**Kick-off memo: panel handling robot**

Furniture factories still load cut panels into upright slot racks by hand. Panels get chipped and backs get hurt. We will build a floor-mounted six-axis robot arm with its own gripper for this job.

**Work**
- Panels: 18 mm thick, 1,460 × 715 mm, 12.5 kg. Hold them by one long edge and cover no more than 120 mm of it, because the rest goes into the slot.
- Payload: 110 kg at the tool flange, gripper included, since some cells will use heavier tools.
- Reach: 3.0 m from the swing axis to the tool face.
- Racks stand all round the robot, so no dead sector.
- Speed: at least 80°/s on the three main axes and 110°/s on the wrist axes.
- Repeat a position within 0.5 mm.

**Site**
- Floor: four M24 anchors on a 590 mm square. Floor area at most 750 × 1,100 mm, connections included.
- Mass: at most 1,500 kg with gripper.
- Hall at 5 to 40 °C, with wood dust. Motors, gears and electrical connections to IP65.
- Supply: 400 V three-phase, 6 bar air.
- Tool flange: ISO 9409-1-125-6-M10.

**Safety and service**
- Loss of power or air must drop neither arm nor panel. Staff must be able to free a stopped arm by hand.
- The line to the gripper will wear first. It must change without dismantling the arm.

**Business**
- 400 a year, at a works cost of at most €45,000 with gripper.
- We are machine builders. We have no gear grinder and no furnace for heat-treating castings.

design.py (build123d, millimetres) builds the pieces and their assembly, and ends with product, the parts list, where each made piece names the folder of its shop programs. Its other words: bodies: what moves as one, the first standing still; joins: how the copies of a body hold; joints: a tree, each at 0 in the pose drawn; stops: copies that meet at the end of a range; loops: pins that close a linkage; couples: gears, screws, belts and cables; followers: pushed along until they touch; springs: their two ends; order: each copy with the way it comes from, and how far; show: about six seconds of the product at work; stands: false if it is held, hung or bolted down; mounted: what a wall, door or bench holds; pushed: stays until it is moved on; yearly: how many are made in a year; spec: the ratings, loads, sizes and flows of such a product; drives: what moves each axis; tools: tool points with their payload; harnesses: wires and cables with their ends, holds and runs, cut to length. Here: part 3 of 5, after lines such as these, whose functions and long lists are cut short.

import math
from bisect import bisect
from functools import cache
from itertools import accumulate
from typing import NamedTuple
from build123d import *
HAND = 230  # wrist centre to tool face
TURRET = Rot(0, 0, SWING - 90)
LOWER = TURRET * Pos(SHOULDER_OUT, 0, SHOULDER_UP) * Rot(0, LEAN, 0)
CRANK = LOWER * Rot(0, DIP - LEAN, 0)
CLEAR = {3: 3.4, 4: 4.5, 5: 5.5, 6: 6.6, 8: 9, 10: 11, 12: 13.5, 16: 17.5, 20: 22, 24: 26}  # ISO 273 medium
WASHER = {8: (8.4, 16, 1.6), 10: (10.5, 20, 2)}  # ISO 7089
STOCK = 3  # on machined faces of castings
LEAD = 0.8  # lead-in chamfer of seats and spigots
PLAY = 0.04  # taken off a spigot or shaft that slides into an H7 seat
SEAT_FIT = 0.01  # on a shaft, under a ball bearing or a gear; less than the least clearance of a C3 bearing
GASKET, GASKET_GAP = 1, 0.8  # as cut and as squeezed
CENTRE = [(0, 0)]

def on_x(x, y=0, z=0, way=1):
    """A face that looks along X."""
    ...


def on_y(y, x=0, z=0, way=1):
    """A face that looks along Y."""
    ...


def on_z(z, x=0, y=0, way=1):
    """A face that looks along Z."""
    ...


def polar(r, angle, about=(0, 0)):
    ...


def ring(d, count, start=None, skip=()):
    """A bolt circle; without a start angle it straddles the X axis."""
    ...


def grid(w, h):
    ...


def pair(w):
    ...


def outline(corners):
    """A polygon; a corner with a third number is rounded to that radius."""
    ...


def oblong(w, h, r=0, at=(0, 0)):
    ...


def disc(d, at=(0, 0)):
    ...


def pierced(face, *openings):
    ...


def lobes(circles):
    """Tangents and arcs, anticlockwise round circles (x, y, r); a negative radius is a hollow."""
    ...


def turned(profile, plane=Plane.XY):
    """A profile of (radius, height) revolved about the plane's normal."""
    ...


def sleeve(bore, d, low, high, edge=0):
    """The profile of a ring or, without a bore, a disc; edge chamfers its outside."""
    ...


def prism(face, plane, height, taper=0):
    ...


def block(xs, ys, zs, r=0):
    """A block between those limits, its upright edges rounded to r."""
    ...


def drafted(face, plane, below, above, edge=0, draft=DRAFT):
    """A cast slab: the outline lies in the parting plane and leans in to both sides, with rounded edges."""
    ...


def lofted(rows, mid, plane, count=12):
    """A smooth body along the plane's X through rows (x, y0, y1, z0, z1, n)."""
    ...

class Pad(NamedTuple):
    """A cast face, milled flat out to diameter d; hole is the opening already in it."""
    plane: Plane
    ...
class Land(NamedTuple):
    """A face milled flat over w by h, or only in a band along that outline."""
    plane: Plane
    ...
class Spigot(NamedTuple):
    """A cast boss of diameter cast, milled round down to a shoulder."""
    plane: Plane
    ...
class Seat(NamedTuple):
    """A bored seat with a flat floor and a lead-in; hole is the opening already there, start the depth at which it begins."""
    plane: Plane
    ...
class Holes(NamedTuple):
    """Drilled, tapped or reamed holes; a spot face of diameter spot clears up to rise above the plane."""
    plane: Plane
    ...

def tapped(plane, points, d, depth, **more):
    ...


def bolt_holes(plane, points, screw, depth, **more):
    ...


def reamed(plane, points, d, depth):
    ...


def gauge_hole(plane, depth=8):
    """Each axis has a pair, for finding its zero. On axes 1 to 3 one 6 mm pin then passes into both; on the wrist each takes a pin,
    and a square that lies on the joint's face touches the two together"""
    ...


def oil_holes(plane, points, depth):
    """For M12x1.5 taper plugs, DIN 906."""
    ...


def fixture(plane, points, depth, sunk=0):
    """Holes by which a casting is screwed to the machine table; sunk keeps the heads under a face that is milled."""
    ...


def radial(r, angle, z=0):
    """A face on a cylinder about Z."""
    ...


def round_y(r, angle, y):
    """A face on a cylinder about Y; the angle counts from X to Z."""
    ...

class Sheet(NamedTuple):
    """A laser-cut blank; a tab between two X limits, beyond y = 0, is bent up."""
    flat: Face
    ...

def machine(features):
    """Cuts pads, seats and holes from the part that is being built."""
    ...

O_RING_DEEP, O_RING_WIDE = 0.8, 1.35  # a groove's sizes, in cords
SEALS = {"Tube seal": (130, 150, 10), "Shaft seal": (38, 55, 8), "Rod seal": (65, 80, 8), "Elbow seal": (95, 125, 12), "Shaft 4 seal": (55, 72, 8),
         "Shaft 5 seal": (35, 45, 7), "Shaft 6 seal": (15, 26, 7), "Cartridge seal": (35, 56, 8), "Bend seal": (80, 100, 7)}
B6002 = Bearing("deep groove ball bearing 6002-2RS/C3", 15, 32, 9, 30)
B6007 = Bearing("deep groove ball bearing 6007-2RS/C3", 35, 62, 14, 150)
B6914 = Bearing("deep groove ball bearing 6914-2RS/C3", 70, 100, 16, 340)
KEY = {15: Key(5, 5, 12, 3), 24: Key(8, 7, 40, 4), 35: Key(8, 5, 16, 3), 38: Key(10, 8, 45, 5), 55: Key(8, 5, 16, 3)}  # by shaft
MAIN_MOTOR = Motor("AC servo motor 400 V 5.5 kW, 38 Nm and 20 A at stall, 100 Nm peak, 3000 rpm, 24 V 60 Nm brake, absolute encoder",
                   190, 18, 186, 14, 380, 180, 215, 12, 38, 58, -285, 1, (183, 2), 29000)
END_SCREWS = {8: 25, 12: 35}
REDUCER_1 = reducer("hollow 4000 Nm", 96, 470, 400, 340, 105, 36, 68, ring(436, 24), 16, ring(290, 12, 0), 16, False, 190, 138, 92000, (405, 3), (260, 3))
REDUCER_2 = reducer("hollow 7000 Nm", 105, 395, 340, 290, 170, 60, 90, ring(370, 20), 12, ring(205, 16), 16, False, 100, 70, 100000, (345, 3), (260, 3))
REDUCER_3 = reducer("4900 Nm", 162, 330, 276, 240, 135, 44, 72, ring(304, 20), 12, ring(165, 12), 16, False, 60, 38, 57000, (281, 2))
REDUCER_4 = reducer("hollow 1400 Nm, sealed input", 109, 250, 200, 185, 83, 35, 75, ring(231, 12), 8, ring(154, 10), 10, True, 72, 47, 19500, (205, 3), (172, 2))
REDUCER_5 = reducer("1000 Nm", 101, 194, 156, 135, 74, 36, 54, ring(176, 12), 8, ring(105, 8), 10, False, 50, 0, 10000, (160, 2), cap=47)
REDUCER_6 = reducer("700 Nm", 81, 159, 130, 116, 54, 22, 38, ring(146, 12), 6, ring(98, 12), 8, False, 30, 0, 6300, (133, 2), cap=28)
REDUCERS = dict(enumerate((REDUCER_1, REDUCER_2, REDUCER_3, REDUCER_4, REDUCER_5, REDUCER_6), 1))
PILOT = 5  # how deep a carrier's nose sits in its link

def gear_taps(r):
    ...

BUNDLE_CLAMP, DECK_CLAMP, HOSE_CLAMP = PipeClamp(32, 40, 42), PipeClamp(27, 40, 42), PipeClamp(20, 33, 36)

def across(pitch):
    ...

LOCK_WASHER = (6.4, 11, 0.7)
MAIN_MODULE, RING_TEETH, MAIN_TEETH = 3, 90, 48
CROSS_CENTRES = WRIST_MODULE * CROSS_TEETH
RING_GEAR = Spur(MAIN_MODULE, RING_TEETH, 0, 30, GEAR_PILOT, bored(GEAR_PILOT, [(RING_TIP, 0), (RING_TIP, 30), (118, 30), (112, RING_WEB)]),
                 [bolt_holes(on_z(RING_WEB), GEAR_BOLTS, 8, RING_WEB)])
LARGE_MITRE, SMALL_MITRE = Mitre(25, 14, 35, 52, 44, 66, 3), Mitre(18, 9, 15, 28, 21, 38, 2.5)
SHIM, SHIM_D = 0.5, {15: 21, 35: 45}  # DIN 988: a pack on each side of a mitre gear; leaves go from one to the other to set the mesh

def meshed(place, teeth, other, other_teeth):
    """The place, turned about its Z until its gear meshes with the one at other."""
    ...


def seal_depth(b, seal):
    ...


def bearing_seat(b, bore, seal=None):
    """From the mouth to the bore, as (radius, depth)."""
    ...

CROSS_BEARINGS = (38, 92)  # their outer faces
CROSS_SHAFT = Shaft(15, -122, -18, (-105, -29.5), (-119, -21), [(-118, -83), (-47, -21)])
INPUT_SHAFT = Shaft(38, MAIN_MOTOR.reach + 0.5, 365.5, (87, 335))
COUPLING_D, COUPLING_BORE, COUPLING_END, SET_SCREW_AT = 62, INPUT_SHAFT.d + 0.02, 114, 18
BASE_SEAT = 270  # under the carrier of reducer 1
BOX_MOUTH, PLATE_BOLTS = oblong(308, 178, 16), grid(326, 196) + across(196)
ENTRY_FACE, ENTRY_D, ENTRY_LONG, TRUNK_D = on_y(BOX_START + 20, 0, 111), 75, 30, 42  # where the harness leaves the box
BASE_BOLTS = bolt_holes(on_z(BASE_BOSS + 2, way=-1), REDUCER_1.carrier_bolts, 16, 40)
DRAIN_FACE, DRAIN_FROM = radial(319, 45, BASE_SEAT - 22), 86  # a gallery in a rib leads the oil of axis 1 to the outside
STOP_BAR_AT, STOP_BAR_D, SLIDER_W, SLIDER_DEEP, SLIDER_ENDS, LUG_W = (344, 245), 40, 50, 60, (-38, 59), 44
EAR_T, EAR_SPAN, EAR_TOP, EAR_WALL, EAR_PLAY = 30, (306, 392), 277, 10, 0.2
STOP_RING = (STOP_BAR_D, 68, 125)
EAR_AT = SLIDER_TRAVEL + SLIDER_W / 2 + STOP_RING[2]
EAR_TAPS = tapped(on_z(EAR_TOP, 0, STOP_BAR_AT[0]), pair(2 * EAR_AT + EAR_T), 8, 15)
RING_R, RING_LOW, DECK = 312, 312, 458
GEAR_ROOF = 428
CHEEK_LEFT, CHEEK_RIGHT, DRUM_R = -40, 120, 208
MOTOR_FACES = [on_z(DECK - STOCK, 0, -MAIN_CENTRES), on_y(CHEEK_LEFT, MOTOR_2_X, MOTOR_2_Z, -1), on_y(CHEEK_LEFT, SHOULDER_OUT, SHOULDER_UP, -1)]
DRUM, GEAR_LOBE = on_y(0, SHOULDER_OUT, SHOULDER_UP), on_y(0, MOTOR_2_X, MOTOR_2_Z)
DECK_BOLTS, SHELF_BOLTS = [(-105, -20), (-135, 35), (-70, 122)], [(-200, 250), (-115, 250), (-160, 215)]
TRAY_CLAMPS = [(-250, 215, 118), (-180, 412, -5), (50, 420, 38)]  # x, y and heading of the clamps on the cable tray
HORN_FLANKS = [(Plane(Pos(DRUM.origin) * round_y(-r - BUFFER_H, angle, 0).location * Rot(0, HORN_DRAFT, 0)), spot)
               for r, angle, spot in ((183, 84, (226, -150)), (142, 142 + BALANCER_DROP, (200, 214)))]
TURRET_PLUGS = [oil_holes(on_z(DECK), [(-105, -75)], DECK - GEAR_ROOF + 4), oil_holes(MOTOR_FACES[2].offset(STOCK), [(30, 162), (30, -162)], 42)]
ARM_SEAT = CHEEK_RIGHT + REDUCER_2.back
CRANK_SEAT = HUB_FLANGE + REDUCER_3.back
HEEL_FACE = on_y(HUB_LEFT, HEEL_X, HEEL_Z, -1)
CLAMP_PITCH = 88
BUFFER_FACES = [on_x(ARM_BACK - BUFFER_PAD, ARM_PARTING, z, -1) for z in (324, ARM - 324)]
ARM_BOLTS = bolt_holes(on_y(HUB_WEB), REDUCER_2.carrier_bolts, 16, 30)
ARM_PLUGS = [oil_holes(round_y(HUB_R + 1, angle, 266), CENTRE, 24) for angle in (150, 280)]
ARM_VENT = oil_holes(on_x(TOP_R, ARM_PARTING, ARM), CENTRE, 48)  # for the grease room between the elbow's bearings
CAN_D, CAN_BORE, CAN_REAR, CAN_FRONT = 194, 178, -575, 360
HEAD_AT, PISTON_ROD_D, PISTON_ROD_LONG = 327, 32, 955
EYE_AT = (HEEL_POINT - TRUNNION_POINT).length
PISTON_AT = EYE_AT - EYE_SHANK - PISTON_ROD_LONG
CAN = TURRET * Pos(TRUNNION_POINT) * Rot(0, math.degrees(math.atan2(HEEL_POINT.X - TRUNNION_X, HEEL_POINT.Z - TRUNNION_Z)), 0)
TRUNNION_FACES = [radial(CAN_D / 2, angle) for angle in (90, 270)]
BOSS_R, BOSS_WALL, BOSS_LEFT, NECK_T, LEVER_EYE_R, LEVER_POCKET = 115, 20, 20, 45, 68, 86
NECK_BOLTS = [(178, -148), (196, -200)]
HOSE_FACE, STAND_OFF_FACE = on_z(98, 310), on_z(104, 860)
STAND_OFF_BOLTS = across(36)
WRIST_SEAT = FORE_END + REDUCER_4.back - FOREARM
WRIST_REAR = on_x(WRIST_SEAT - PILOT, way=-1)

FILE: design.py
NECK_ROWS = [(-215, -72, 72, -72, 72, 2.2), (-170, -67, 67, -59, 59, 2.6), (-120, -66, 66, -52, 52, 3), (-10, -66, 66, -52, 52, 3)]
NECK_BORE, CARTRIDGE_PILOT, CARTRIDGE_AT = 88, 94, WRIST_SEAT + 14
CARTRIDGE_BOLTS = ring(107, 4)
BEND_SEAT = LARGE_MITRE.back + 2 + REDUCER_5.length  # the output face of reducer 5, on the -Y side
SIDE_FACE, SIDE_R = on_y(REDUCER_5.back - BEND_SEAT, way=-1), 100
SUPPORT_FACE, BEND_SEAL_DEEP = on_y(99), seal_depth(B6914, "Bend seal")
SEAL_RING = (B6914.bore, SEALS["Bend seal"][0], 12)


def cross_shaft_seats(x, face):
    near, far = CROSS_BEARINGS
    return [Holes(on_y(face, x), CENTRE, B6002.d - 4, face - near + 6), Seat(on_y(face, x), B6002.seat, face - far + B6002.width, B6002.d - 4),
            Seat(on_y(near - STOCK, x, way=-1), B6002.seat, B6002.width + STOCK, B6002.d - 4, lead=0)]


WRIST_FEATURES = [
    Seat(WRIST_REAR, REDUCER_4.carrier, PILOT, NECK_BORE), tapped(WRIST_REAR.offset(-PILOT), REDUCER_4.carrier_bolts, 10, 22),
    Seat(WRIST_REAR, 124, PILOT + 14, NECK_BORE, PILOT), Seat(WRIST_REAR, CARTRIDGE_PILOT, PILOT + 46, NECK_BORE, PILOT + 14),
    tapped(on_x(CARTRIDGE_AT, way=-1), CARTRIDGE_BOLTS, 5, 11),
    Pad(SIDE_FACE, 206, REDUCER_5.spigot - 8), Seat(SIDE_FACE, REDUCER_5.spigot, 21, REDUCER_5.spigot - 8), tapped(SIDE_FACE, REDUCER_5.case_bolts, 8, 19),
    Pad(SUPPORT_FACE, 92), Spigot(SUPPORT_FACE, B6914.bore + SEAT_FIT, B6914.width + SEAL_RING[2], 88),
    *cross_shaft_seats(0, SUPPORT_FACE.origin.Y),
]
WRIST_PLUGS = [oil_holes(round_y(61, angle, -38), CENTRE, 20) for angle in (0, -75)]
WRIST_GAUGES = [gauge_hole(on_z(-124, WRIST_SEAT + 7, way=-1)), gauge_hole(round_y(SIDE_R, 90, -71))]
CARTRIDGE_ENDS = (CARTRIDGE_AT - 8, -LARGE_MITRE.back)
CARTRIDGE_HOLES = bolt_holes(on_z(CARTRIDGE_ENDS[0], way=-1), CARTRIDGE_BOLTS, 5, 8)
CARTRIDGE_RING = (91, 2)
CARTRIDGE_GROOVE = (CARTRIDGE_PILOT - 2 * O_RING_DEEP * CARTRIDGE_RING[1], CARTRIDGE_AT + 18, O_RING_WIDE * CARTRIDGE_RING[1])


def cartridge_profile():
    (low, high), pilot = CARTRIDGE_ENDS, (CARTRIDGE_PILOT - PLAY) / 2
    front, rear = (bearing_seat(B6007, 52, seal) for seal in ("Cartridge seal", None))
    return [(60, low), (60, CARTRIDGE_AT), (pilot, CARTRIDGE_AT), (pilot, CARTRIDGE_AT + 29), (41, CARTRIDGE_AT + 32), (41, high - 1), (40, high),
            *((r, high - z) for r, z in front), *((r, low + z) for r, z in rear[::-1])]


@cache
def wrist_body():
    rear, side, hub = WRIST_REAR.origin.X, SIDE_FACE.origin.Y - STOCK, SUPPORT_FACE.origin.Y + STOCK
    with BuildPart() as p:
        add(turned([(0, rear), (124, rear), (124, -258, 8), (96, -244, 12), (86, -214, 10), (60, -200), (0, -200)], on_x(0)))
        add(lofted(NECK_ROWS, 0, Plane.XY, 7))
        add(turned([(0, side), (SIDE_R, side), (SIDE_R, -54, 5), (61, -51, 6), (61, 67, 6), (44, 69), (43, hub), (0, hub)], on_y(0)))
    return p.part


@cache
def wrist_room():
    side, spigot = SIDE_FACE.origin.Y, REDUCER_5.spigot / 2 - STOCK
    with BuildPart() as p:
        add(turned([(0, WRIST_SEAT - 20), (NECK_BORE / 2, WRIST_SEAT - 20), (NECK_BORE / 2, -18, 4), (0, -18)], on_x(0)))
        add(turned([(0, side - 20), (spigot, side - 20), (spigot, side + 23), (47, side + 23), (47, -24, 4), (32, -20), (32, CROSS_BEARINGS[0] - STOCK, 3),
                    (0, CROSS_BEARINGS[0] - STOCK)], on_y(0)))
    return p.part


def make_wrist_housing():
    with BuildPart() as p:
        add(wrist_body())
        add(wrist_room(), mode=Mode.SUBTRACT)
        machine(WRIST_FEATURES + WRIST_PLUGS + WRIST_GAUGES)
    return p.part


DISH_LOW, DISH_RIM, COVER_T, COVER_EDGE = 72, 126, 14, 6
CROWN, CROWN_FOOT, CROWN_TOP = 6, 24, 70  # the cover rises by a broad bevel, between these insets, to a flat middle
FLANGE_SEAT = CROSS_CENTRES + SMALL_MITRE.back + 2 + REDUCER_6.length
NOSE_FACE = on_x(FLANGE_SEAT - REDUCER_6.back)
YOKE_FACE = on_y(-86, way=-1)
YOKE_BOLTS, YOKE_DOWELS = [(136, -50), (136, 50), (157, -35), (157, 35)], [(158, -54), (158, 54)]


def dish_outline(inset=0):
    return lobes([(x, z, r - inset) for x, z, r in ((-5, 0, 123), (45, 40, 183), (118, 0, 110), (45, -40, 183))])


COVER_BOLTS = [(x, side * z) for x, z in ((-109, 38), (-48, 103), (45, 130), (140, 101), (207, 38)) for side in (1, -1)]
COVER_HOLES = bolt_holes(on_y(DISH_RIM + 7), COVER_BOLTS, 6, 7, spot=11, rise=7)
COVER_PLUG = oil_holes(on_y(DISH_RIM + COVER_T + CROWN), [(58, -58)], COVER_T + CROWN + 4)
BEND_PLUGS = [oil_holes(on_z(side * 65, 124, way=side), CENTRE, 40) for side in (1, -1)]
BEND_GAUGE = gauge_hole(on_z(81, NOSE_FACE.origin.X - 9))
COVER_GASKET = Sheet(pierced(dish_outline(), dish_outline(24), *(disc(CLEAR[6], at) for at in COVER_BOLTS)), GASKET)
BEND_FIXTURE = fixture(on_y(DISH_RIM + STOCK), [(x, side * z) for x, z in ((-85, 76), (0, 124), (94, 123)) for side in (1, -1)], 45)
BEND_FEATURES = [
    Land(on_y(DISH_RIM, 50), 370, 300), tapped(on_y(DISH_RIM), COVER_BOLTS, 6, 11),
    Pad(SUPPORT_FACE, 120, 84), Seat(SUPPORT_FACE, B6914.d - 7, 30, 84, lead=0), Seat(SUPPORT_FACE, B6914.seat, BEND_SEAL_DEEP, B6914.d - 7),
    Pad(on_y(CROSS_BEARINGS[1], CROSS_CENTRES), 46), *cross_shaft_seats(CROSS_CENTRES, CROSS_BEARINGS[1]),
    Land(on_y(YOKE_FACE.origin.Y, 144, way=-1), 80, 150), Seat(on_y(YOKE_FACE.origin.Y, CROSS_CENTRES, way=-1), 62, 50, 56, lead=0),
    tapped(YOKE_FACE, YOKE_BOLTS, 10, 17), reamed(YOKE_FACE, YOKE_DOWELS, 8, 12),
    Pad(NOSE_FACE, 164, REDUCER_6.spigot - 8), Seat(NOSE_FACE, REDUCER_6.spigot, 17, REDUCER_6.spigot - 8), tapped(NOSE_FACE, REDUCER_6.case_bolts, 6, 12),
]


@cache
def bend_body():
    nose, yoke = NOSE_FACE.origin.X + STOCK, YOKE_FACE.origin.Y - STOCK
    with BuildPart() as p:
        loft([on_y(DISH_LOW - 4) * dish_outline(70), on_y(102) * dish_outline()], ruled=True)
        add(prism(dish_outline(), on_y(102), DISH_RIM + STOCK - 102))
        add(drafted(oblong(600, 200, 0, (50, DISH_LOW + 100)), Plane.XY, 160, 160, 0, 1.2), mode=Mode.INTERSECT)
        add(turned([(0, -46), (38, -45, 4), (38, 80), (0, 80)], on_y(0, CROSS_CENTRES)))
        add(drafted(outline([(112, yoke), (nose - 2, yoke), (nose - 2, 95), (112, 95)]), Plane.XY, 65, 65, 0, 1.2))
        add(turned([(0, 132), (62, 132), (81, 146, 8), (81, nose), (0, nose)], on_x(0)))
        add(turned([(0, nose), (84, nose), (88, 240), (0, 240)], on_x(0)), mode=Mode.SUBTRACT)
    return p.part


@cache
def bend_rooms():
    """Round the spur pair; round the mitre pair and reducer 6."""
    floor, nose, spigot = CROSS_BEARINGS[1] + STOCK, NOSE_FACE.origin.X, REDUCER_6.spigot / 2 - STOCK
    with BuildPart() as dish:
        loft([on_y(floor) * dish_outline(52), on_y(108) * dish_outline(24)], ruled=True)
        add(prism(dish_outline(24), on_y(108), 35))
        add(turned(sleeve(0, 116, -10, STOCK), SUPPORT_FACE), mode=Mode.SUBTRACT)
        add(turned(sleeve(0, 84, DISH_LOW - 2, 110), on_y(0)))
    with BuildPart() as mitres:
        add(turned([(0, -110), (29, -110), (29, CROSS_BEARINGS[0] - STOCK, 3), (0, CROSS_BEARINGS[0] - STOCK)], on_y(0, CROSS_CENTRES)))
        add(turned([(0, CROSS_CENTRES), (31, CROSS_CENTRES), (31, nose - 19), (spigot, nose - 19), (spigot, nose + 20), (0, nose + 20)], on_x(0)))
    return dish.part, mitres.part


def make_bend_body():
    with BuildPart() as p:
        add(bend_body())
        add(bend_rooms(), mode=Mode.SUBTRACT)
        machine([*BEND_FIXTURE, *BEND_FEATURES, *BEND_PLUGS, BEND_GAUGE])
    return p.part


def make_wrist_cover():
    with BuildPart() as p:
        with BuildSketch(on_y(DISH_RIM)):
            add(dish_outline())
        extrude(amount=COVER_T)
        fillet(p.faces().sort_by(Axis.Y)[-1].edges(), COVER_EDGE)
        loft([on_y(DISH_RIM + COVER_T) * dish_outline(CROWN_FOOT), on_y(DISH_RIM + COVER_T + CROWN) * dish_outline(CROWN_TOP)], ruled=True)
        machine([COVER_HOLES, COVER_PLUG])
    return p.part


DRIVE_IN, DRIVE_OUT = PILOT - BEND_SEAT, -BEND_SEAT - 24
DRIVE_HEADS = on_y(DRIVE_OUT + 10, way=-1)
DRIVE_HUB_HOLES = bolt_holes(DRIVE_HEADS, REDUCER_5.carrier_bolts, 10, 16, spot=18)
DRIVE_END_HOLES = bolt_holes(DRIVE_HEADS.offset(-4), YOKE_BOLTS, 10, 68, spot=18, rise=14)
DRIVE_GAUGE = gauge_hole(round_y(74, 90, -BEND_SEAT - 9))
FORK_FACE, FORK_BOLTS = on_y(DRIVE_OUT, way=-1), [(135, 0), (160, 0)]
FORK_CLAMP_AT = 90
FORK_CLAMP_BOLTS = [(FORK_CLAMP_AT + x, z) for x, z in pair(HOSE_CLAMP.pitch)]
FORK_TAPS = tapped(FORK_FACE, FORK_BOLTS + FORK_CLAMP_BOLTS, 6, 12)
DRIVE_FEATURES = [Seat(on_y(DRIVE_IN), REDUCER_5.carrier, PILOT), Land(on_y(YOKE_FACE.origin.Y, 148), 70, 146), reamed(on_y(YOKE_FACE.origin.Y), YOKE_DOWELS, 8, 13),
                  DRIVE_HUB_HOLES, DRIVE_END_HOLES]


@cache
def drive_arm_body():
    with BuildPart() as p:
        add(drafted(lobes([(0, 0, 74), (160, -52, 17), (160, 52, 17)]), on_y(DRIVE_IN), DRIVE_IN - DRIVE_OUT, 0, 6))
        add(drafted(oblong(54, 134, 14, (149, 0)), on_y(DRIVE_IN), 0, YOKE_FACE.origin.Y + STOCK - DRIVE_IN))
    return p.part


def make_drive_arm():
    with BuildPart() as p:
        add(drive_arm_body())
        machine([*DRIVE_FEATURES, DRIVE_GAUGE, FORK_TAPS])
    return p.part


# ISO 9409-1-125-6-M10
FLANGE_D, FLANGE_BORE, FLANGE_BOLTS, FLANGE_DOWEL = 160, 80, ring(125, 6, 0), [(0, 62.5)]
TOOL_FLANGE = [(25, FLANGE_SEAT), (REDUCER_6.carrier / 2, FLANGE_SEAT), (REDUCER_6.carrier / 2, FLANGE_SEAT - PILOT + LEAD), (REDUCER_6.carrier / 2 + LEAD, FLANGE_SEAT - PILOT),
               *sleeve(0, FLANGE_D - 2 * PLAY, FLANGE_SEAT - PILOT, HAND, 1)[1:-1], (FLANGE_BORE / 2 + LEAD, HAND), (FLANGE_BORE / 2, HAND - LEAD),
               (FLANGE_BORE / 2, HAND - 8), (25, HAND - 8)]
FLANGE_HOLES = bolt_holes(on_z(HAND - 9), REDUCER_6.carrier_bolts, 8, HAND - 9 - FLANGE_SEAT, spot=14, rise=9)
FLANGE_GAUGE = gauge_hole(radial(FLANGE_D / 2, 90, FLANGE_SEAT + 5))
FLANGE_FEATURES = [FLANGE_HOLES, tapped(on_z(HAND), FLANGE_BOLTS, 10, 14), reamed(on_z(HAND), FLANGE_DOWEL, 10, 10)]


# ---------------------------------------------------------------- what carries the harness

CONDUIT_D, CLAMP_HALF, CLAMP_LONG = 66, 42, 40
CLAMP_HOLES = bolt_holes(on_z(0, way=-1), across(CLAMP_PITCH), 8, CLAMP_HALF)


def clamp_outline():
    return pierced(outline([(-55, 0, 4), (55, 0, 4), (55, CLAMP_HALF), (-55, CLAMP_HALF)]), disc(CONDUIT_D, (0, CLAMP_HALF)))


def make_clamp_half():
    with BuildPart() as p:
        with BuildSketch(on_x(0)):
            add(clamp_outline())
        extrude(amount=CLAMP_LONG / 2, both=True)
        machine([CLAMP_HOLES])
    return p.part


def make_sheet(sheet, *features):
    with BuildPart() as p:
        add(sheet.solid())
        machine(features)
    return p.part


SHEET_T = 6
DECK_SHEET = Plane((-60, 0, DECK), (0, -1, 0), (0, 0, 1))  # where the cable bracket's flat lies on the turret
DECK_WAY = 142  # the bearing on which the wrist's cables leave the tube


def on_deck(x, y, *radius):
    return (-y, x - DECK_SHEET.origin.X, *radius)


def clamp_bolts(face):
    """The holes in a flat for a conduit clamp that stands on that face."""
    return [disc(CLEAR[8], tuple(face.from_local_coords(at))[:2]) for at in across(CLAMP_PITCH)]


CABLE_BRACKET = Sheet(pierced(outline([on_deck(*c) for c in ((-125, -50, 10), (0, -50), (0, 20), (-76, 20), (-76, 76, 20), (-52, 100, 20), (-52, 146, 10), (-126, 146, 10),
                                                             (-174, 86, 10), (-150, 20, 20), (-125, -5, 20))]),
                              *(disc(CLEAR[8], on_deck(*at)) for at in DECK_BOLTS)), SHEET_T, (-20, 50))
RISER_FACE = Plane(CABLE_BRACKET.fold * Plane((15, 40, 0), (0, 1, 0), (0, 0, -1)).location)
DECK_CLAMP_FACE = Plane((*on_deck(*polar(174, DECK_WAY)), SHEET_T), (*polar(1, DECK_WAY + 90), 0), (0, 0, 1))
CABLE_BRACKET_TAPS = [tapped(face, across(BUNDLE_CLAMP.pitch), 6, SHEET_T + 2) for face in (RISER_FACE, DECK_CLAMP_FACE)]
# The rod swings low over the turret when the arm leans back. The cables therefore cross its plane far behind, flat on the balancer's shelf,
# and come forward outside it
*TRAY_FACES, LOOP_FACE = (Plane((x, y, SHEET_T), (*polar(1, heading), 0), (0, 0, 1)) for x, y, heading in TRAY_CLAMPS)
CABLE_TRAY = Sheet(pierced(outline([(-286, 178, 10), (-170, 178, 20), (-92, 236, 20), (-60, 300, 40), (116, 372, 14), (24, 494, 14), (-40, 450, 60), (-206, 450, 14),
                                    (-286, 290, 40)]), *(disc(CLEAR[8], at) for at in SHELF_BOLTS), *clamp_bolts(LOOP_FACE), oblong(110, 56, 20, (-95, 385))), SHEET_T)
TRAY_TAPS = [tapped(face, across(DECK_CLAMP.pitch), 6, SHEET_T + 2) for face in TRAY_FACES]

GUARD_SHEET = Plane((-NECK_T, 0, 240), (0, -1, 0), (-1, 0, 0))  # on the elbow housing
GUARD_BOLTS = [(-y, -z - GUARD_SHEET.origin.Z) for y, z in NECK_BOLTS]
GUARD_CLAMP_FACE = on_z(SHEET_T, -268, -68)
ELBOW_GUARD = Sheet(pierced(oblong(134, 314, 10, (-223, 33)), *(disc(CLEAR[10], at) for at in GUARD_BOLTS), *clamp_bolts(GUARD_CLAMP_FACE)), SHEET_T, (-290, -156))
GUARD_EARTH = Plane(ELBOW_GUARD.fold * Pos(-255, 170, SHEET_T))
GUARD_TAPS = tapped(GUARD_EARTH, CENTRE, 6, SHEET_T + 2)

STAND_OFF_SHEET = Plane(STAND_OFF_FACE.origin - Vector(30, 0, 0), (0, 1, 0), (0, 0, 1))  # on the forearm
BAR_BOLTS = [(-23, 205), (-5, 205)]
STAND_OFF = Sheet(pierced(outline([(-42, -50, 8), (42, -50, 8), (42, 60), (7, 218, 6), (-42, 218, 6)]), *(disc(CLEAR[8], (y, -30)) for _, y in STAND_OFF_BOLTS),
                          *(disc(CLEAR[6], at) for at in BAR_BOLTS)), SHEET_T, (-42, 42), 75)
BAR_SIDE, BAR_ENDS = 16, (-195, 7)
BAR_TAPS = tapped(on_z(0, way=-1), [(x, 0) for x, _ in BAR_BOLTS], 6, BAR_SIDE + 2)


def make_hose_bar():
    with BuildPart() as p:
        add(block(BAR_ENDS, (-BAR_SIDE / 2, BAR_SIDE / 2), (0, BAR_SIDE)))
        machine([BAR_TAPS])
    return p.part


# Connector plate and board
PANEL_T = 6
POWER_SPAN, SIGNAL_SPAN = 130, 83  # between the screws of bulkhead housings 24B and 10B
POWER_AT, SIGNAL_AT, AIR_INLET_AT, EARTH_AT, SCREEN_EARTH_AT = (-78, 55), (50, 55), (125, 60), (128, 14), (134, -40)
SOCKETS = {"Power socket": (POWER_AT, POWER_SPAN), "Signal socket": (SIGNAL_AT, SIGNAL_SPAN)}
SOCKET_BOLTS = [(x + dx, y + dy) for (x, y), span in SOCKETS.values() for dx, dy in grid(span, 32)]
BUTTONS_AT, BUTTON_D, BUTTON_THREAD, BUTTON_DEEP = [(-110 + 38 * k, 8) for k in range(6)], 16, 8, 24
KEY_SWITCH_AT, CELL_AT, CELL_HOLDER_D, CELL_DEEP = (-134, -26), (-132, -66), 32, 62
BUTTON_GUARD_BOLTS = [(BUTTONS_AT[k][0] + aside, BUTTONS_AT[k][1]) for k, aside in ((0, -24), (-1, 24))]
# The buttons lie 5 mm down in its notches, which drain to the front
BUTTON_GUARD = Sheet(pierced(oblong(262, 36, 6, (-15, 11)), *(lobes([(x, y, 12), (x, y - 30, 12)]) for x, y in BUTTONS_AT)), 12)

BUTTON_GUARD_HOLES = bolt_holes(on_z(BUTTON_GUARD.t), BUTTON_GUARD_BOLTS, 6, BUTTON_GUARD.t)
BOARD_W, BOARD_H, BOARD_T, BOARD_AT, BOARD_GAP = 220, 64, 1.6, (0, -48), 14
BOARD_BOLTS = grid(208, 52) + grid(70, 52)
BOARD_POSTS = [(BOARD_AT[0] + x, BOARD_AT[1] + y) for x, y in BOARD_BOLTS]
POST_D, POST_TAP = 5.4, tapped(on_z(BOARD_GAP), CENTRE, 3, 8)
PANEL_BLANK = pierced(oblong(350, 220, 16), *(disc(CLEAR[6], at) for at in PLATE_BOLTS))
CONNECTOR_PLATE = Sheet(pierced(PANEL_BLANK, *(oblong(span - 17, 36, 2, at) for at, span in SOCKETS.values())), PANEL_T)
BOX_GASKET = Sheet(pierced(PANEL_BLANK, BOX_MOUTH), GASKET)
CONNECTOR_TAPS = [tapped(on_z(PANEL_T), SOCKET_BOLTS, 4, PANEL_T + 2), tapped(on_z(PANEL_T), [EARTH_AT, SCREEN_EARTH_AT, *BUTTON_GUARD_BOLTS], 6, PANEL_T + 2),
                  tapped(on_z(PANEL_T), [*BUTTONS_AT, KEY_SWITCH_AT, AIR_INLET_AT], BUTTON_D, PANEL_T + 2, fine=1),
                  tapped(on_z(PANEL_T), [CELL_AT], CELL_HOLDER_D, PANEL_T + 3, fine=1.5), Holes(on_z(PANEL_T), BOARD_POSTS, POST_D, PANEL_T)]
SOCKET_DEEP = 22


def make_socket(span):
    """A bulkhead housing with its gasket and insert."""
    with BuildPart() as p:
        add([prism(oblong(span + 10, 44, 4), Plane.XY, 4), prism(oblong(span - 10, 43, 5), Plane.XY, 29), prism(oblong(span - 19, 34, 2), on_z(-SOCKET_DEEP), SOCKET_DEEP)])
        add(prism(oblong(span - 17, 36, 3), on_z(18), 11), mode=Mode.SUBTRACT)
        machine([bolt_holes(on_z(4), grid(span, 32), 4, 4)])
    return p.part


def make_panel_part(d, thread, above, below, bore=0):
    """A push button, switch, holder or union that screws into a panel, whose face is z = 0."""
    r = d / 2
    return turned([(bore / 2, -below), (r - 1.5, -below), (r - 1.5, -thread), (r, -thread), (r, 0), (r + 3, 0), (r + 3, 3), (r - 1, 4), (r - 1, above), (bore / 2, above)])


def make_board():
    return prism(pierced(oblong(BOARD_W, BOARD_H), *(disc(3.2, at) for at in BOARD_BOLTS)), Plane.XY, BOARD_T)


# ---------------------------------------------------------------- gripper

BEAM_BACK, BEAM_FRONT, BEAM_LOW, BEAM_HIGH, BEAM_HALF = 365, 550, -590, 400, 70
SPINE_T, SIDE_T, END_T = 15, 6, 12
FINGER_PITCH, FIRST_FINGER = 125, 340
FINGERS_AT = [FIRST_FINGER - k * FINGER_PITCH for k in (0, 1, 4, 5, 6, 7)]
WINDOWS_AT = [FIRST_FINGER - (k + 0.5) * FINGER_PITCH for k in (0, 1, 2, 4, 5, 6)]
STOPS_AT = [60, 130, 278]
FINGER_X, FINGER_W, FINGER_T, PAD_T, JAW_T, JAW_STROKE = (540, 722), 36, 10, 3, 16, 16
FINGER_BOLTS, MODULE_BOLTS = [(552, 0), (572, 0)], [(445, 0), (510, 0)]
MODULE_X, MODULE_HALF = (432, 534), 24
NOTCH = 26  # in the side plates, at the root of each finger
WORK_X, WORK_Z, WORK_T = (615, 1330), (-675, 785), 18  # the furniture panel
PAD_SQUEEZE = 0.2
FINGER_IN = WORK_T / 2 + PAD_T - PAD_SQUEEZE
JAW_IN = FINGER_IN + FINGER_T
# Air, 24 V and the bus cross axis 6 in a bought swivel, whose rotor repeats the tool flange's ISO 9409-1 face. A fork on the drive arm holds its stator
# by a pin, and carries the clamp in which the hose's loop ends
SWIVEL_T, SWIVEL_D, STATOR_AT, STATOR_WIDE, STATOR_PIN = 60, 200, HAND + 18, 30, 12
STATOR_PORTS, ROTOR_PORTS = [(STATOR_AT, y, -20) for y in (-112, -136)], [(HAND + 45, y, 84) for y in (-14, 14)]
SWIVEL_FORK = Sheet(pierced(oblong(198, 40, 6, (162, 0)), oblong(60, STATOR_PIN + 0.4, 6, (STATOR_AT + 20, 0)),
                            *(disc(CLEAR[6], at) for at in FORK_TAPS.points)), SHEET_T)
ADAPTER_SEAT = HAND + SWIVEL_T
ADAPTER_DROP, ADAPTER_FLOOR = -60, ADAPTER_SEAT + 18
ADAPTER_RIM = oblong(184, 304, 60)
ADAPTER_BOLTS = [(y, z + ADAPTER_DROP) for y, z in grid(56, 280)]
ADAPTER_HOLES = bolt_holes(on_x(ADAPTER_FLOOR), FLANGE_BOLTS, 10, 20, spot=18, rise=STOCK)
ADAPTER_FEATURES = [Land(on_x(BEAM_BACK, 0, ADAPTER_DROP), 200, 320), tapped(on_x(BEAM_BACK), ADAPTER_BOLTS, 10, 22), ADAPTER_HOLES,
                    Seat(on_x(ADAPTER_SEAT - 4, way=-1), FLANGE_D, 4), reamed(on_x(ADAPTER_SEAT, way=-1), [(0, -FLANGE_DOWEL[0][1])], 10, 11)]
SPINE_X = BEAM_BACK + SPINE_T / 2
SPINE_BOLTS = [(SPINE_X, BEAM_LOW + 30 + 186 * k) for k in range(6)]
ENDS_AT, END_BOLTS_X = (BEAM_LOW + 4, BEAM_HIGH - 4 - END_T), (410, 520)
STOP_X, STOP_HALF, STOP_BOLTS = (510, WORK_X[0]), 30, [(528, -16), (528, 16)]
VALVE_X, VALVE_Z, VALVE_T, VALVE_BOLTS = (400, 490), (-120, -10), 34, [(475, -108), (475, -22)]
SENSOR_AT, SENSOR_BOLTS = -70, [(528, -82), (528, -58)]
BEAM_HOSE_FACE, HOSE_WAY = Plane((BEAM_BACK, 0, 310), (0, 0, 1), (-1, 0, 0)), 414
SIDE_BOLTS = SPINE_BOLTS + [(x, z + END_T / 2) for z in ENDS_AT for x in END_BOLTS_X]
ALL_MODULE_BOLTS = [(x, z) for z in FINGERS_AT for x, _ in MODULE_BOLTS]
FITTING_BOLTS = [(x, at + z) for at in STOPS_AT for x, z in STOP_BOLTS] + VALVE_BOLTS + SENSOR_BOLTS
SIDE_PLATE = Sheet(pierced(oblong(BEAM_FRONT - BEAM_BACK, BEAM_HIGH - BEAM_LOW, 4, ((BEAM_FRONT + BEAM_BACK) / 2, (BEAM_HIGH + BEAM_LOW) / 2)),
                           *(disc(CLEAR[6], at) for at in SIDE_BOLTS + FITTING_BOLTS), *(disc(CLEAR[8], at) for at in ALL_MODULE_BOLTS),
                           *(oblong(48, 58, 10, (428, z)) for z in WINDOWS_AT), *(oblong(2 * NOTCH, FINGER_W, 6, (BEAM_FRONT, z)) for z in FINGERS_AT)), SIDE_T)
END_PLATE = Sheet(pierced(oblong(BEAM_FRONT - BEAM_BACK - SPINE_T, 2 * BEAM_HALF, 2, ((BEAM_FRONT + BEAM_BACK + SPINE_T) / 2, 0)), disc(44, (HOSE_WAY, 0)),
                          oblong(80, 88, 14, (492, 0))), END_T)
GROMMET = [(18, -3), (25, -3), (25, 0), (22, 0), (22, END_T), (25, END_T), (25, END_T + 3), (18, END_T + 3)]
FINGER = Sheet(outline([(FINGER_X[0], -FINGER_W / 2, 3), (FINGER_X[1], -FINGER_W / 2, 12), (FINGER_X[1], FINGER_W / 2, 12), (FINGER_X[0], FINGER_W / 2, 3)]), FINGER_T)
FINGER_TAPS = tapped(on_z(FINGER_T), FINGER_BOLTS, 8, FINGER_T + 3)
PAD_SIZE, PAD_AT = (80, FINGER_W - 4, 10), FINGER_X[1] - 42
FINGER_PAD = Sheet(oblong(*PAD_SIZE, (PAD_AT, 0)), PAD_T)


def flank_taps(points, d, depth, sides=(1, -1)):
    """Threads for screws that come through the side plates; points are (x, z)."""
    return [tapped(on_y(side * BEAM_HALF, way=side), [(x, -side * z) for x, z in points], d, depth) for side in sides]


SPINE_HOLES = [*flank_taps(SPINE_BOLTS, 6, 16), bolt_holes(on_x(BEAM_BACK + SPINE_T), ADAPTER_BOLTS, 10, SPINE_T),
               tapped(BEAM_HOSE_FACE, across(HOSE_CLAMP.pitch), 6, SPINE_T + 2)]
END_TAPS = flank_taps([(x, END_T / 2) for x in END_BOLTS_X], 6, 16)
STOP_TAPS = flank_taps(STOP_BOLTS, 6, 16, [-1])
MODULE_TAPS, VALVE_TAPS, SENSOR_TAPS = flank_taps(MODULE_BOLTS, 8, 12), flank_taps(VALVE_BOLTS, 6, 16, [-1]), flank_taps(SENSOR_BOLTS, 6, 16, [-1])


def swivel_core(play=0):
    """The rotor, with the race by which it holds the stator"""
    with BuildPart() as p:
        add(turned(sleeve(0, FLANGE_D - 2 * PLAY + 2 * play, HAND, ADAPTER_SEAT, 1), on_x(0)))
        add(turned(sleeve(0, FLANGE_D + 8 + 2 * play, -5 - play, 5 + play), on_x(STATOR_AT)))
    return p.part


def make_swivel_rotor():
    x, _, z = ROTOR_PORTS[0]
    with BuildPart() as p:
        add([swivel_core(), turned(sleeve(0, FLANGE_BORE - PLAY, -6, 1, LEAD), on_x(HAND)), block((x - 10, x + 10), (-26, 26), (0, z), 2)])
        machine([bolt_holes(on_x(ADAPTER_SEAT), FLANGE_BOLTS, 10, SWIVEL_T), reamed(on_x(ADAPTER_SEAT), FLANGE_DOWEL, 10, 10),
                 reamed(on_x(HAND, way=-1), [(0, -FLANGE_DOWEL[0][1])], 10, 11)])
    return p.part


def make_swivel_stator():
    half, z = STATOR_WIDE / 2, STATOR_PORTS[0][2]
    with BuildPart() as p:
        add([turned(sleeve(0, SWIVEL_D, -half, half, 2), on_x(STATOR_AT)), block((STATOR_AT - 12, STATOR_AT + 12), (-150, 0), (z, -z), 3)])
        add(turned(sleeve(0, STATOR_PIN, -20, 2 * SHEET_T, 1), on_y(DRIVE_OUT, STATOR_AT, way=-1)))
        add(swivel_core(0.05), mode=Mode.SUBTRACT)
    return p.part


@cache
def adapter_body():
    far = on_x(BEAM_BACK + STOCK, 0, ADAPTER_DROP)
    with BuildPart() as p:
        loft([on_x(ADAPTER_SEAT - 4) * oblong(170, 170, 84), far.offset(-34) * oblong(182, 302, 59), far * ADAPTER_RIM], ruled=True)
    return p.part


def adapter_room():
    with BuildPart() as p:
        loft([on_x(ADAPTER_FLOOR + STOCK, 0, -15) * oblong(148, 160, 56), on_x(BEAM_BACK + STOCK, 0, ADAPTER_DROP) * oblong(158, 256, 58)], ruled=True)
    return p.part


def make_adapter():
    with BuildPart() as p:
        add(adapter_body())
        add(adapter_room(), mode=Mode.SUBTRACT)
        machine(ADAPTER_FEATURES)
    return p.part


def make_spine():
    with BuildPart() as p:
        add(block((BEAM_BACK, BEAM_BACK + SPINE_T), (-BEAM_HALF, BEAM_HALF), (BEAM_LOW, BEAM_HIGH)))
        machine(SPINE_HOLES)
    return p.part


STOP_Y = (-BEAM_HALF, 20)


def make_panel_stop():
    with BuildPart() as p:
        add(block(STOP_X, STOP_Y, (-STOP_HALF, STOP_HALF)))
        machine(STOP_TAPS)
    return p.part


def jaw(side):
    """A jaw's nose, with the holes for its finger."""
    with BuildPart() as p:
        add(block((MODULE_X[1] - 6, 584), sorted((side * JAW_IN, side * (JAW_IN + JAW_T))), (-FINGER_W / 2, FINGER_W / 2)))
        machine([bolt_holes(on_y(side * (JAW_IN + JAW_T), way=side), FINGER_BOLTS, 8, JAW_T)])
    return p.part


def make_clamp_module():
    travel = (-14, JAW_IN + JAW_T + JAW_STROKE)
    with BuildPart() as p:
        add([block(MODULE_X, (-BEAM_HALF, BEAM_HALF), (-MODULE_HALF, MODULE_HALF)), jaw(-1)])
        add([block((489.95, 528.05), travel, (-21.05, 21.05)), block((528, MODULE_X[1]), travel, (-18.2, 18.2))], mode=Mode.SUBTRACT)
        machine(MODULE_TAPS)
    return p.part


def make_clamp_jaw():
    with BuildPart() as p:
        add([block((490, 528), (-10, JAW_IN + JAW_T), (-21, 21)), jaw(1)])
    return p.part


def make_valve_block():
    with BuildPart() as p:
        add(block(VALVE_X, (-BEAM_HALF, VALVE_T - BEAM_HALF), VALVE_Z, 3))
        machine(VALVE_TAPS)
    return p.part


def make_panel_sensor():
    with BuildPart() as p:
        add(block((516, 556), (-BEAM_HALF, 10), (SENSOR_AT - 20, SENSOR_AT + 20), 3))
        machine(SENSOR_TAPS)
    return p.part


def make_panel():
    return block(WORK_X, (-WORK_T / 2, WORK_T / 2), WORK_Z)


# ---------------------------------------------------------------- where each copy sits, in the order of assembly

PLACES, BODIES, JOINS, SCREWS, O_RINGS, BEARINGS = {}, {"base": []}, [], set(), set(), {}


def rounded(vector):
    return [round(v, 6) for v in vector]


def point(frame, x=0, y=0, z=0):
    return rounded((frame * Pos(x, y, z)).position)


def way(frame, x=0, y=0, z=0):
    return rounded((frame * Pos(x, y, z)).position - frame.position)


def at(frame, plane, lift=0):
    return frame * plane.location * Pos(0, 0, lift)


def enter(name, body, place):
    """Enters one more copy of a piece, and gives its name."""
    PLACES.setdefault(name, []).append(place)
    BODIES.setdefault(body, []).append(f"{name}-{len(PLACES[name])}")
    return BODIES[body][-1]


def placed(name, piece):
    return [place * piece for place in PLACES[name]]


def join(kind, copy, *others):
    """Keys, dowels, seals, outer rings and clinched posts have their nominal sizes here; their standards' tolerances make the fit"""
    JOINS.extend([copy, other, kind] for other in others)
    return copy


class Stage:
    """What is put together on one bench. A move leads out of the place: along its Z, or by (x, y, z)."""

    def __init__(self, name=None):
        self.name, self.steps = name, []

    def put(self, copies, frame, *moves):
        path = [Vector(way(frame, *m) if isinstance(m, tuple) else way(frame, z=m)) for m in moves]
        words = {"from": rounded(path[0].normalized()), "travel": round(path[0].length)} if len(path) == 1 else {"path": [rounded(v) for v in path]}
        self.steps.append({"put": copies, **(words if path else {})})
        return copies

    def fit(self, name, body, place, *moves):
        return self.put([enter(name, body, place)], place, *moves)[0]

    def take(self, stage, frame, *moves):
        self.steps.append({"group": stage.name, "steps": stage.steps})
        self.put(["@" + stage.name], frame, *moves)

    def each(self, name, body, face, points, *moves):
        return self.put([enter(name, body, face * Pos(x, y)) for x, y in points], face, *moves)

    def screws(self, body, face, points, d, length):
        SCREWS.add((d, length))
        return self.each(f"Screw M{d}x{length}", body, face, points, length + 2)

    def bolt(self, body, frame, holes, length):
        return self.screws(body, at(frame, holes.plane), holes.points, next(d for d in CLEAR if CLEAR[d] == holes.d), length)

    def bolt_sideways(self, body, frame, holes, d, length):
        """Flange screws on hardened washers, brought in from the side of a long link."""
        face = at(frame, holes.plane)
        for x, y in holes.points:
            self.fit(f"Washer M{d}", body, face * Pos(x, y), 150, (x, y, 0))
            self.screws(body, face * Pos(0, 0, WASHER[d][2]), [(x, y)], d, length)
            self.put(self.steps.pop()["put"], face, 150, (x, y, 0))

    def seal(self, name, body, place, move, housing):
        join("press", self.fit(name, body, place, move), housing)

    def plugs(self, body, frame, *features):
        for holes in features:
            self.each("Oil plug", body, at(frame, holes.plane), holes.points, 14)

    def o_ring(self, body, size, middle, *moves):
        O_RINGS.add(size)
        self.fit("O-ring {}x{}".format(*size), body, middle, *moves)

    def face_ring(self, body, size, face, move):
        self.o_ring(body, size, face * Pos(0, 0, -O_RING_DEEP * size[1] / 2), move)

    def gasket(self, name, body, face):
        self.fit(name, body, face * Pos(0, 0, (GASKET_GAP - GASKET) / 2), 20)

    def earth(self, body, face):
        """An earth screw on a bare spot; gives the screw and its face."""
        self.fit("Earth lock washer", body, face, 10)
        return self.screws(body, face * Pos(0, 0, LOCK_WASHER[2]), CENTRE, 6, 8)[0], face

    def key(self, body, frame, shaft, k, *moves):
        return self.fit(key_name(KEY[shaft.d]), body, frame * shaft.key_places()[k], KEY[shaft.d].sunk + 1, *moves)

    def clip(self, body, frame, d, z, move):
        self.fit(f"Circlip {d}", body, frame * Pos(0, 0, z), move)

    def bearing(self, b, inside, outside, place, move, seat):
        """One ring is pressed: a roller bearing's into the copy named, a ball bearing's onto it."""
        name = "Bearing " + b.name.split()[-1].split("-")[0]
        BEARINGS[name] = b
        inner, outer = self.put([enter(name + " inner", inside, place), enter(name + " outer", outside, place)], place, move)
        join("press", outer if "roller" in b.name else inner, seat)

    def mitre(self, name, g, body, apex, shaft):
        self.fit(f"Shim {g.bore}", body, apex * Pos(0, 0, -g.back), 40)
        self.fit(key_name(KEY[g.bore]), body, apex * KEY[g.bore].place(g.bore, -(g.face + g.back) / 2), KEY[g.bore].sunk + 1)
        join("press", self.fit(name, body, apex, 40), shaft)
        self.fit(f"Shim {g.bore}", body, apex * Pos(0, 0, -g.face - SHIM), 30)
        self.clip(body, apex, g.bore, -g.face, 30)

    def conduit_clamp(self, body, face, on_sheet=False):
        half = self.fit("Conduit clamp half", body, face, 50)
        self.fit("Conduit clamp half", body, face * Pos(0, 0, 2 * CLAMP_HALF) * Rot(180, 0, 0), -50)
        self.screws(body, face * Pos(0, 0, 2 * CLAMP_HALF), across(CLAMP_PITCH), 8, 100)
        if on_sheet:
            self.each("Lock nut M8", body, at(face, on_z(-SHEET_T, way=-1)), across(CLAMP_PITCH), 12)
        return {"by": half, "at": point(face, z=CLAMP_HALF), "along": way(face, x=1)}

    def pipe_clamp(self, body, face, c, length):
        clamp = self.fit(f"Pipe clamp {c.bore}", body, face, 50)
        self.screws(body, face * Pos(0, 0, c.height), across(c.pitch), 6, length)
        return {"by": clamp, "at": point(face, z=c.height / 2), "along": way(face, x=1)}


def key_name(key):
    return f"Key {key.w}x{key.h}x{key.length}"


def gearbox(n, *parts):
    """Reducer n with its O-rings, on a bench; parts: body and place of the case, the carrier and the input."""
    bench, r, (case, carrier, _) = Stage(f"reducer {n}"), REDUCERS[n], parts
    bench.put([enter(f"Reducer {n} {part}", *where) for part, where in zip(("case", "carrier", "input"), parts)], case[1])
    bench.face_ring(case[0], r.case_ring, at(case[1], r.case_holes().plane), r.length)
    if r.carrier_ring:
        bench.face_ring(carrier[0], r.carrier_ring, carrier[1], 10)
    return bench


def motor_place(frame, face, sockets):
    """The shaft points into the face; the sockets stand at that angle on it."""
    return at(frame, face) * Rot(0, 0, sockets) * Rot(180, 0, 0)


def motor_with(hub, n, size, m, body, stator, rotor):
    """Motor n with a pinion or coupling on its shaft."""
    bench = Stage(f"motor {n}")
    _, shaft = bench.put([enter(f"{size} motor", body, stator), enter(f"{size} motor shaft", f"rotor {n}", rotor)], stator)
    bench.face_ring(body, m.o_ring, stator, m.reach + 5)
    copy = bench.fit(hub, f"rotor {n}", rotor, m.reach)
    if hub == "Coupling":
        bench.fit("Set screw M8x10", f"rotor {n}", at(rotor, radial(m.shaft / 2 + 10, 90, SET_SCREW_AT)), 20)
    else:
        join("press", copy, shaft)  # put on at 120 C, so that no force goes through the motor's bearings
        bench.fit(f"{size} pinion washer", f"rotor {n}", rotor, 60)
        bench.fit(f"Countersunk screw M{m.screw}x{END_SCREWS[m.screw]}", f"rotor {n}", rotor * Pos(0, 0, m.reach + 1 + m.screw), 80)
    return bench


def mount_motor(stage, bench, m, body, stator, travel, length):
    stage.take(bench, stator, -travel)
    stage.screws(body, at(stator, on_z(-m.thick, way=-1)), m.bolts(), m.screw, length)


def set_pin(stage, name, pivot, face, body, lever):
    join("press", stage.fit(name, body, face, pivot.lever if pivot.flange else -pivot.top - pivot.lever), lever)
    if pivot.flange:
        back = flipped(face, -pivot.lever)
        stage.each(f"Washer M{pivot.screw}", body, back, pivot.flange.bolts, 20)
        stage.screws(body, back * Pos(0, 0, WASHER[pivot.screw][2]), pivot.flange.bolts, pivot.screw, 100)
    else:
        stage.bolt(body, face, pivot.pin_holes(), 20)
    if pivot.root:
        stage.fit("Pin spacer", body, face, pivot.top)


def fill_eye(stage, pivot, face, lever, body, eye):
    near, far = pivot.bearings_at()
    for place in (face * Pos(0, 0, near), flipped(face, far + pivot.bearing.width)):
        stage.bearing(pivot.bearing, lever, body, place, -60, eye)
    stage.seal(pivot.seal, body, face * Pos(0, 0, pivot.gap), -20, eye)


def close_eye(stage, name, pivot, face, eye, lever, body):
    stage.fit(f"{name} nut", lever, face * Pos(0, 0, pivot.nut_at), 30)
    cap, (_, low, wide) = Stage(f"cap of {body} at {lever}"), pivot.cap_groove()
    cap.fit(f"{name} cap", body, eye)
    cap.o_ring(body, pivot.o_ring, eye * Pos(0, 0, low + wide / 2), -10)
    stage.take(cap, eye, 20)
    stage.bolt(body, eye, pivot.cap_holes(), 16)


def flipped(frame, z):
    return frame * Pos(0, 0, z) * Rot(180, 0, 0)


def shaft_bench(name, shaft, frame, body):
    """A shaft, with the lip seal of the next one in its bore."""
    bench = Stage(name.lower())
    copy = bench.fit(name, body, frame)
    if shaft.seal:
        end = flipped(frame, shaft.low) if shaft.outward > 0 else frame * Pos(0, 0, shaft.high)
        bench.seal(shaft.seal, body, end * Pos(0, 0, -seal_depth(shaft.nested, shaft.seal)), 20, copy)
    return bench


def hang_shaft(stage, name, shaft, frame, body, b, ends, outside):
    """The bearing at the splined end is pressed on at the bench; the other goes on after the shaft is in. ends: their outer faces."""
    bench, out = shaft_bench(name, shaft, frame, body), shaft.outward
    second, first = (frame * Pos(0, 0, z) for z in (ends[0], ends[1] - b.width)[::out])
    bench.bearing(b, body, outside, first, 70 * out, f"{name}-1")
    bench.clip(body, frame, shaft.d, shaft.clips[out > 0], 60 * out)
    stage.take(bench, frame, (shaft.high - shaft.low) * out)
    stage.bearing(b, body, outside, second, -50 * out, f"{name}-1")


def cross_shaft(stage, body, outside, frame):
    (near, far), bench = CROSS_BEARINGS, Stage(body)
    copy = bench.fit("Cross shaft", body, frame)
    bench.bearing(B6002, body, outside, frame * Pos(0, 0, -near - B6002.width), 40, copy)
    bench.mitre("Small mitre gear", SMALL_MITRE, body, frame, copy)
    stage.take(bench, frame, 220)
    stage.bearing(B6002, body, outside, frame * Pos(0, 0, -far), -50, copy)
    stage.key(body, frame, CROSS_SHAFT, 0)


def wheel_on(stage, name, g, body, frame, shaft, copy):
    join("press", stage.fit(name, body, frame * Pos(0, 0, shaft.seats[0][0] - g.low), -110), copy)
    stage.clip(body, frame, shaft.d, shaft.clips[0], -20)


FLOOR = Pos()
robot, HOLDS = Stage(), {}

# Axis 1
SWING_FACE = on_z(BASE_SEAT, way=-1)
INPUT_1_AT = at(TURRET, SWING_FACE)
STATORS = [motor_place(TURRET, face, sockets) for face, sockets in zip(MOTOR_FACES, (90, -90, -90))]
robot.fit("Base", "base", FLOOR)
entry = join("press", robot.fit("Cable entry", "base", at(FLOOR, ENTRY_FACE), 240), "Base-1")
HOLDS["trunk"] = {"by": entry, "at": point(ENTRY_FACE.location, z=-ENTRY_LONG / 2), "along": way(FLOOR, y=1)}
join("press", robot.fit("Cable tube", "base", FLOOR, 80), "Base-1")
robot.fit("Drain plug", "base", at(FLOOR, DRAIN_FACE, -3), 16)
STOP_AT = at(FLOOR, on_x(0, *STOP_BAR_AT))
STOP_RINGS = [robot.fit("Stop ring", "base", STOP_AT * Pos(0, 0, z), (0, 80, 0)) for z in (-EAR_AT, EAR_AT - STOP_RING[2])]
robot.fit("Stop slider", "slider", STOP_AT, (0, 100, 0))
join("press", robot.fit("Stop bar", "base", STOP_AT, 2 * (EAR_AT + EAR_T) + 5), *STOP_RINGS)
robot.each("Set screw M8x10", "base", at(FLOOR, EAR_TAPS.plane, -2), EAR_TAPS.points, 20)
swing, turret = gearbox(1, ("turret", INPUT_1_AT), ("base", at(FLOOR, SWING_FACE)), ("input 1", INPUT_1_AT)), Stage("turret")
swing.fit("Ring gear", "input 1", at(INPUT_1_AT, gear_taps(REDUCER_1).plane), 30)
swing.bolt("input 1", PLACES["Ring gear"][0], RING_GEAR.holes[0], 25)
turret.fit("Turret", "turret", TURRET)
turret.seal("Tube seal", "turret", at(TURRET, on_z(GEAR_ROOF, way=-1), -10), 140, "Turret-1")
turret.take(swing, INPUT_1_AT, 120)
turret.screws("turret", INPUT_1_AT * Pos(0, 0, -REDUCER_1.front), REDUCER_1.case_bolts, 16, 55)
robot.take(turret, TURRET, 200)
robot.bolt("base", FLOOR, BASE_BOLTS, 65)  # from below, with the base on its assembly stand

# Axis 2
SHOULDER_FACE = DRUM.offset(ARM_SEAT)
INPUT_2_AT = at(TURRET, SHOULDER_FACE)
shoulder = gearbox(2, ("turret", INPUT_2_AT), ("lower arm", at(LOWER, on_y(ARM_SEAT))), ("input 2", INPUT_2_AT))
shoulder.fit("Ring gear", "input 2", at(INPUT_2_AT, gear_taps(REDUCER_2).plane), 30)
shoulder.bolt("input 2", PLACES["Ring gear"][1], RING_GEAR.holes[0], 25)
robot.take(shoulder, INPUT_2_AT, 140)
robot.screws("turret", INPUT_2_AT * Pos(0, 0, -REDUCER_2.front), REDUCER_2.case_bolts, 12, 50)
for n, stator, gear in zip((1, 2), STATORS, (INPUT_1_AT, INPUT_2_AT)):
    drive = motor_with("Main pinion", n, "Main", MAIN_MOTOR, "turret", stator, meshed(stator, MAIN_TEETH, gear, RING_TEETH))
    mount_motor(robot, drive, MAIN_MOTOR, "turret", stator, 90, 35)
robot.plugs("turret", TURRET, *TURRET_PLUGS)
for flank, spot in HORN_FLANKS:
    robot.each("Shoulder buffer", "turret", at(TURRET, flank), [spot], 12)

# Axis 3
ROTOR_3_AT = at(LOWER, on_y(CHEEK_LEFT))
arm = Stage("lower arm")
arm.fit("Lower arm", "lower arm", LOWER)
arm.seal("Shaft seal", "lower arm", at(LOWER, on_y(ARM_SEAT + 6)), -70, "Lower arm-1")
arm.fit("Vent cap", "lower arm", at(LOWER, ARM_VENT.plane), 14)
for face in BUFFER_FACES:
    arm.fit("Buffer", "lower arm", at(LOWER, face), 20)
robot.take(arm, LOWER, (0, 200, 0))
robot.bolt("lower arm", LOWER, ARM_BOLTS, 55)
shaft = Stage("input shaft")
join("press", shaft.fit("Input shaft", "rotor 3", ROTOR_3_AT), shaft.key("rotor 3", ROTOR_3_AT, INPUT_SHAFT, 0))
robot.take(shaft, ROTOR_3_AT, -380)
robot.key("rotor 3", ROTOR_3_AT, INPUT_SHAFT, 1, (130, 0, 0))
ELBOW_DRIVE_AT = at(LOWER, on_y(CRANK_SEAT))
robot.take(gearbox(3, ("lower arm", ELBOW_DRIVE_AT), ("crank", at(CRANK, on_y(CRANK_SEAT))), ("rotor 3", ELBOW_DRIVE_AT)), ELBOW_DRIVE_AT, 150)
robot.screws("lower arm", ELBOW_DRIVE_AT * Pos(0, 0, -REDUCER_3.front), REDUCER_3.case_bolts, 12, 45)
robot.plugs("lower arm", LOWER, *ARM_PLUGS)
mount_motor(robot, motor_with("Coupling", 3, "Main", MAIN_MOTOR, "turret", STATORS[2], ROTOR_3_AT), MAIN_MOTOR, "turret", STATORS[2], 130, 35)

PISTON_PLACE, EYE_PLACE, HEEL_PLACE = CAN * Pos(0, 0, PISTON_AT), CAN * Pos(0, 0, EYE_AT), at(LOWER, HEEL_FACE)
balancer, piston, eye = Stage("balancer"), Stage("piston"), Stage("rod eye")
balancer.fit("Balancer can", "can", CAN)
join("weld", balancer.fit("Can head", "can", CAN, 50), "Balancer can-1")
for face in TRUNNION_FACES:
    join("weld", balancer.fit("Trunnion", "can", at(CAN, face), 20), "Balancer can-1")
join("press", balancer.fit("Rod bush", "can", CAN * Pos(0, 0, HEAD_AT), 50), "Can head-1")
SPRINGS = [balancer.fit(name, "can", PISTON_PLACE, CAN_REAR - HEAD_AT - 10) for name in ("Balancer spring", "Inner spring")]
piston.fit("Piston rod", "piston", PISTON_PLACE)
piston.fit("Piston", "piston", PISTON_PLACE, -20)
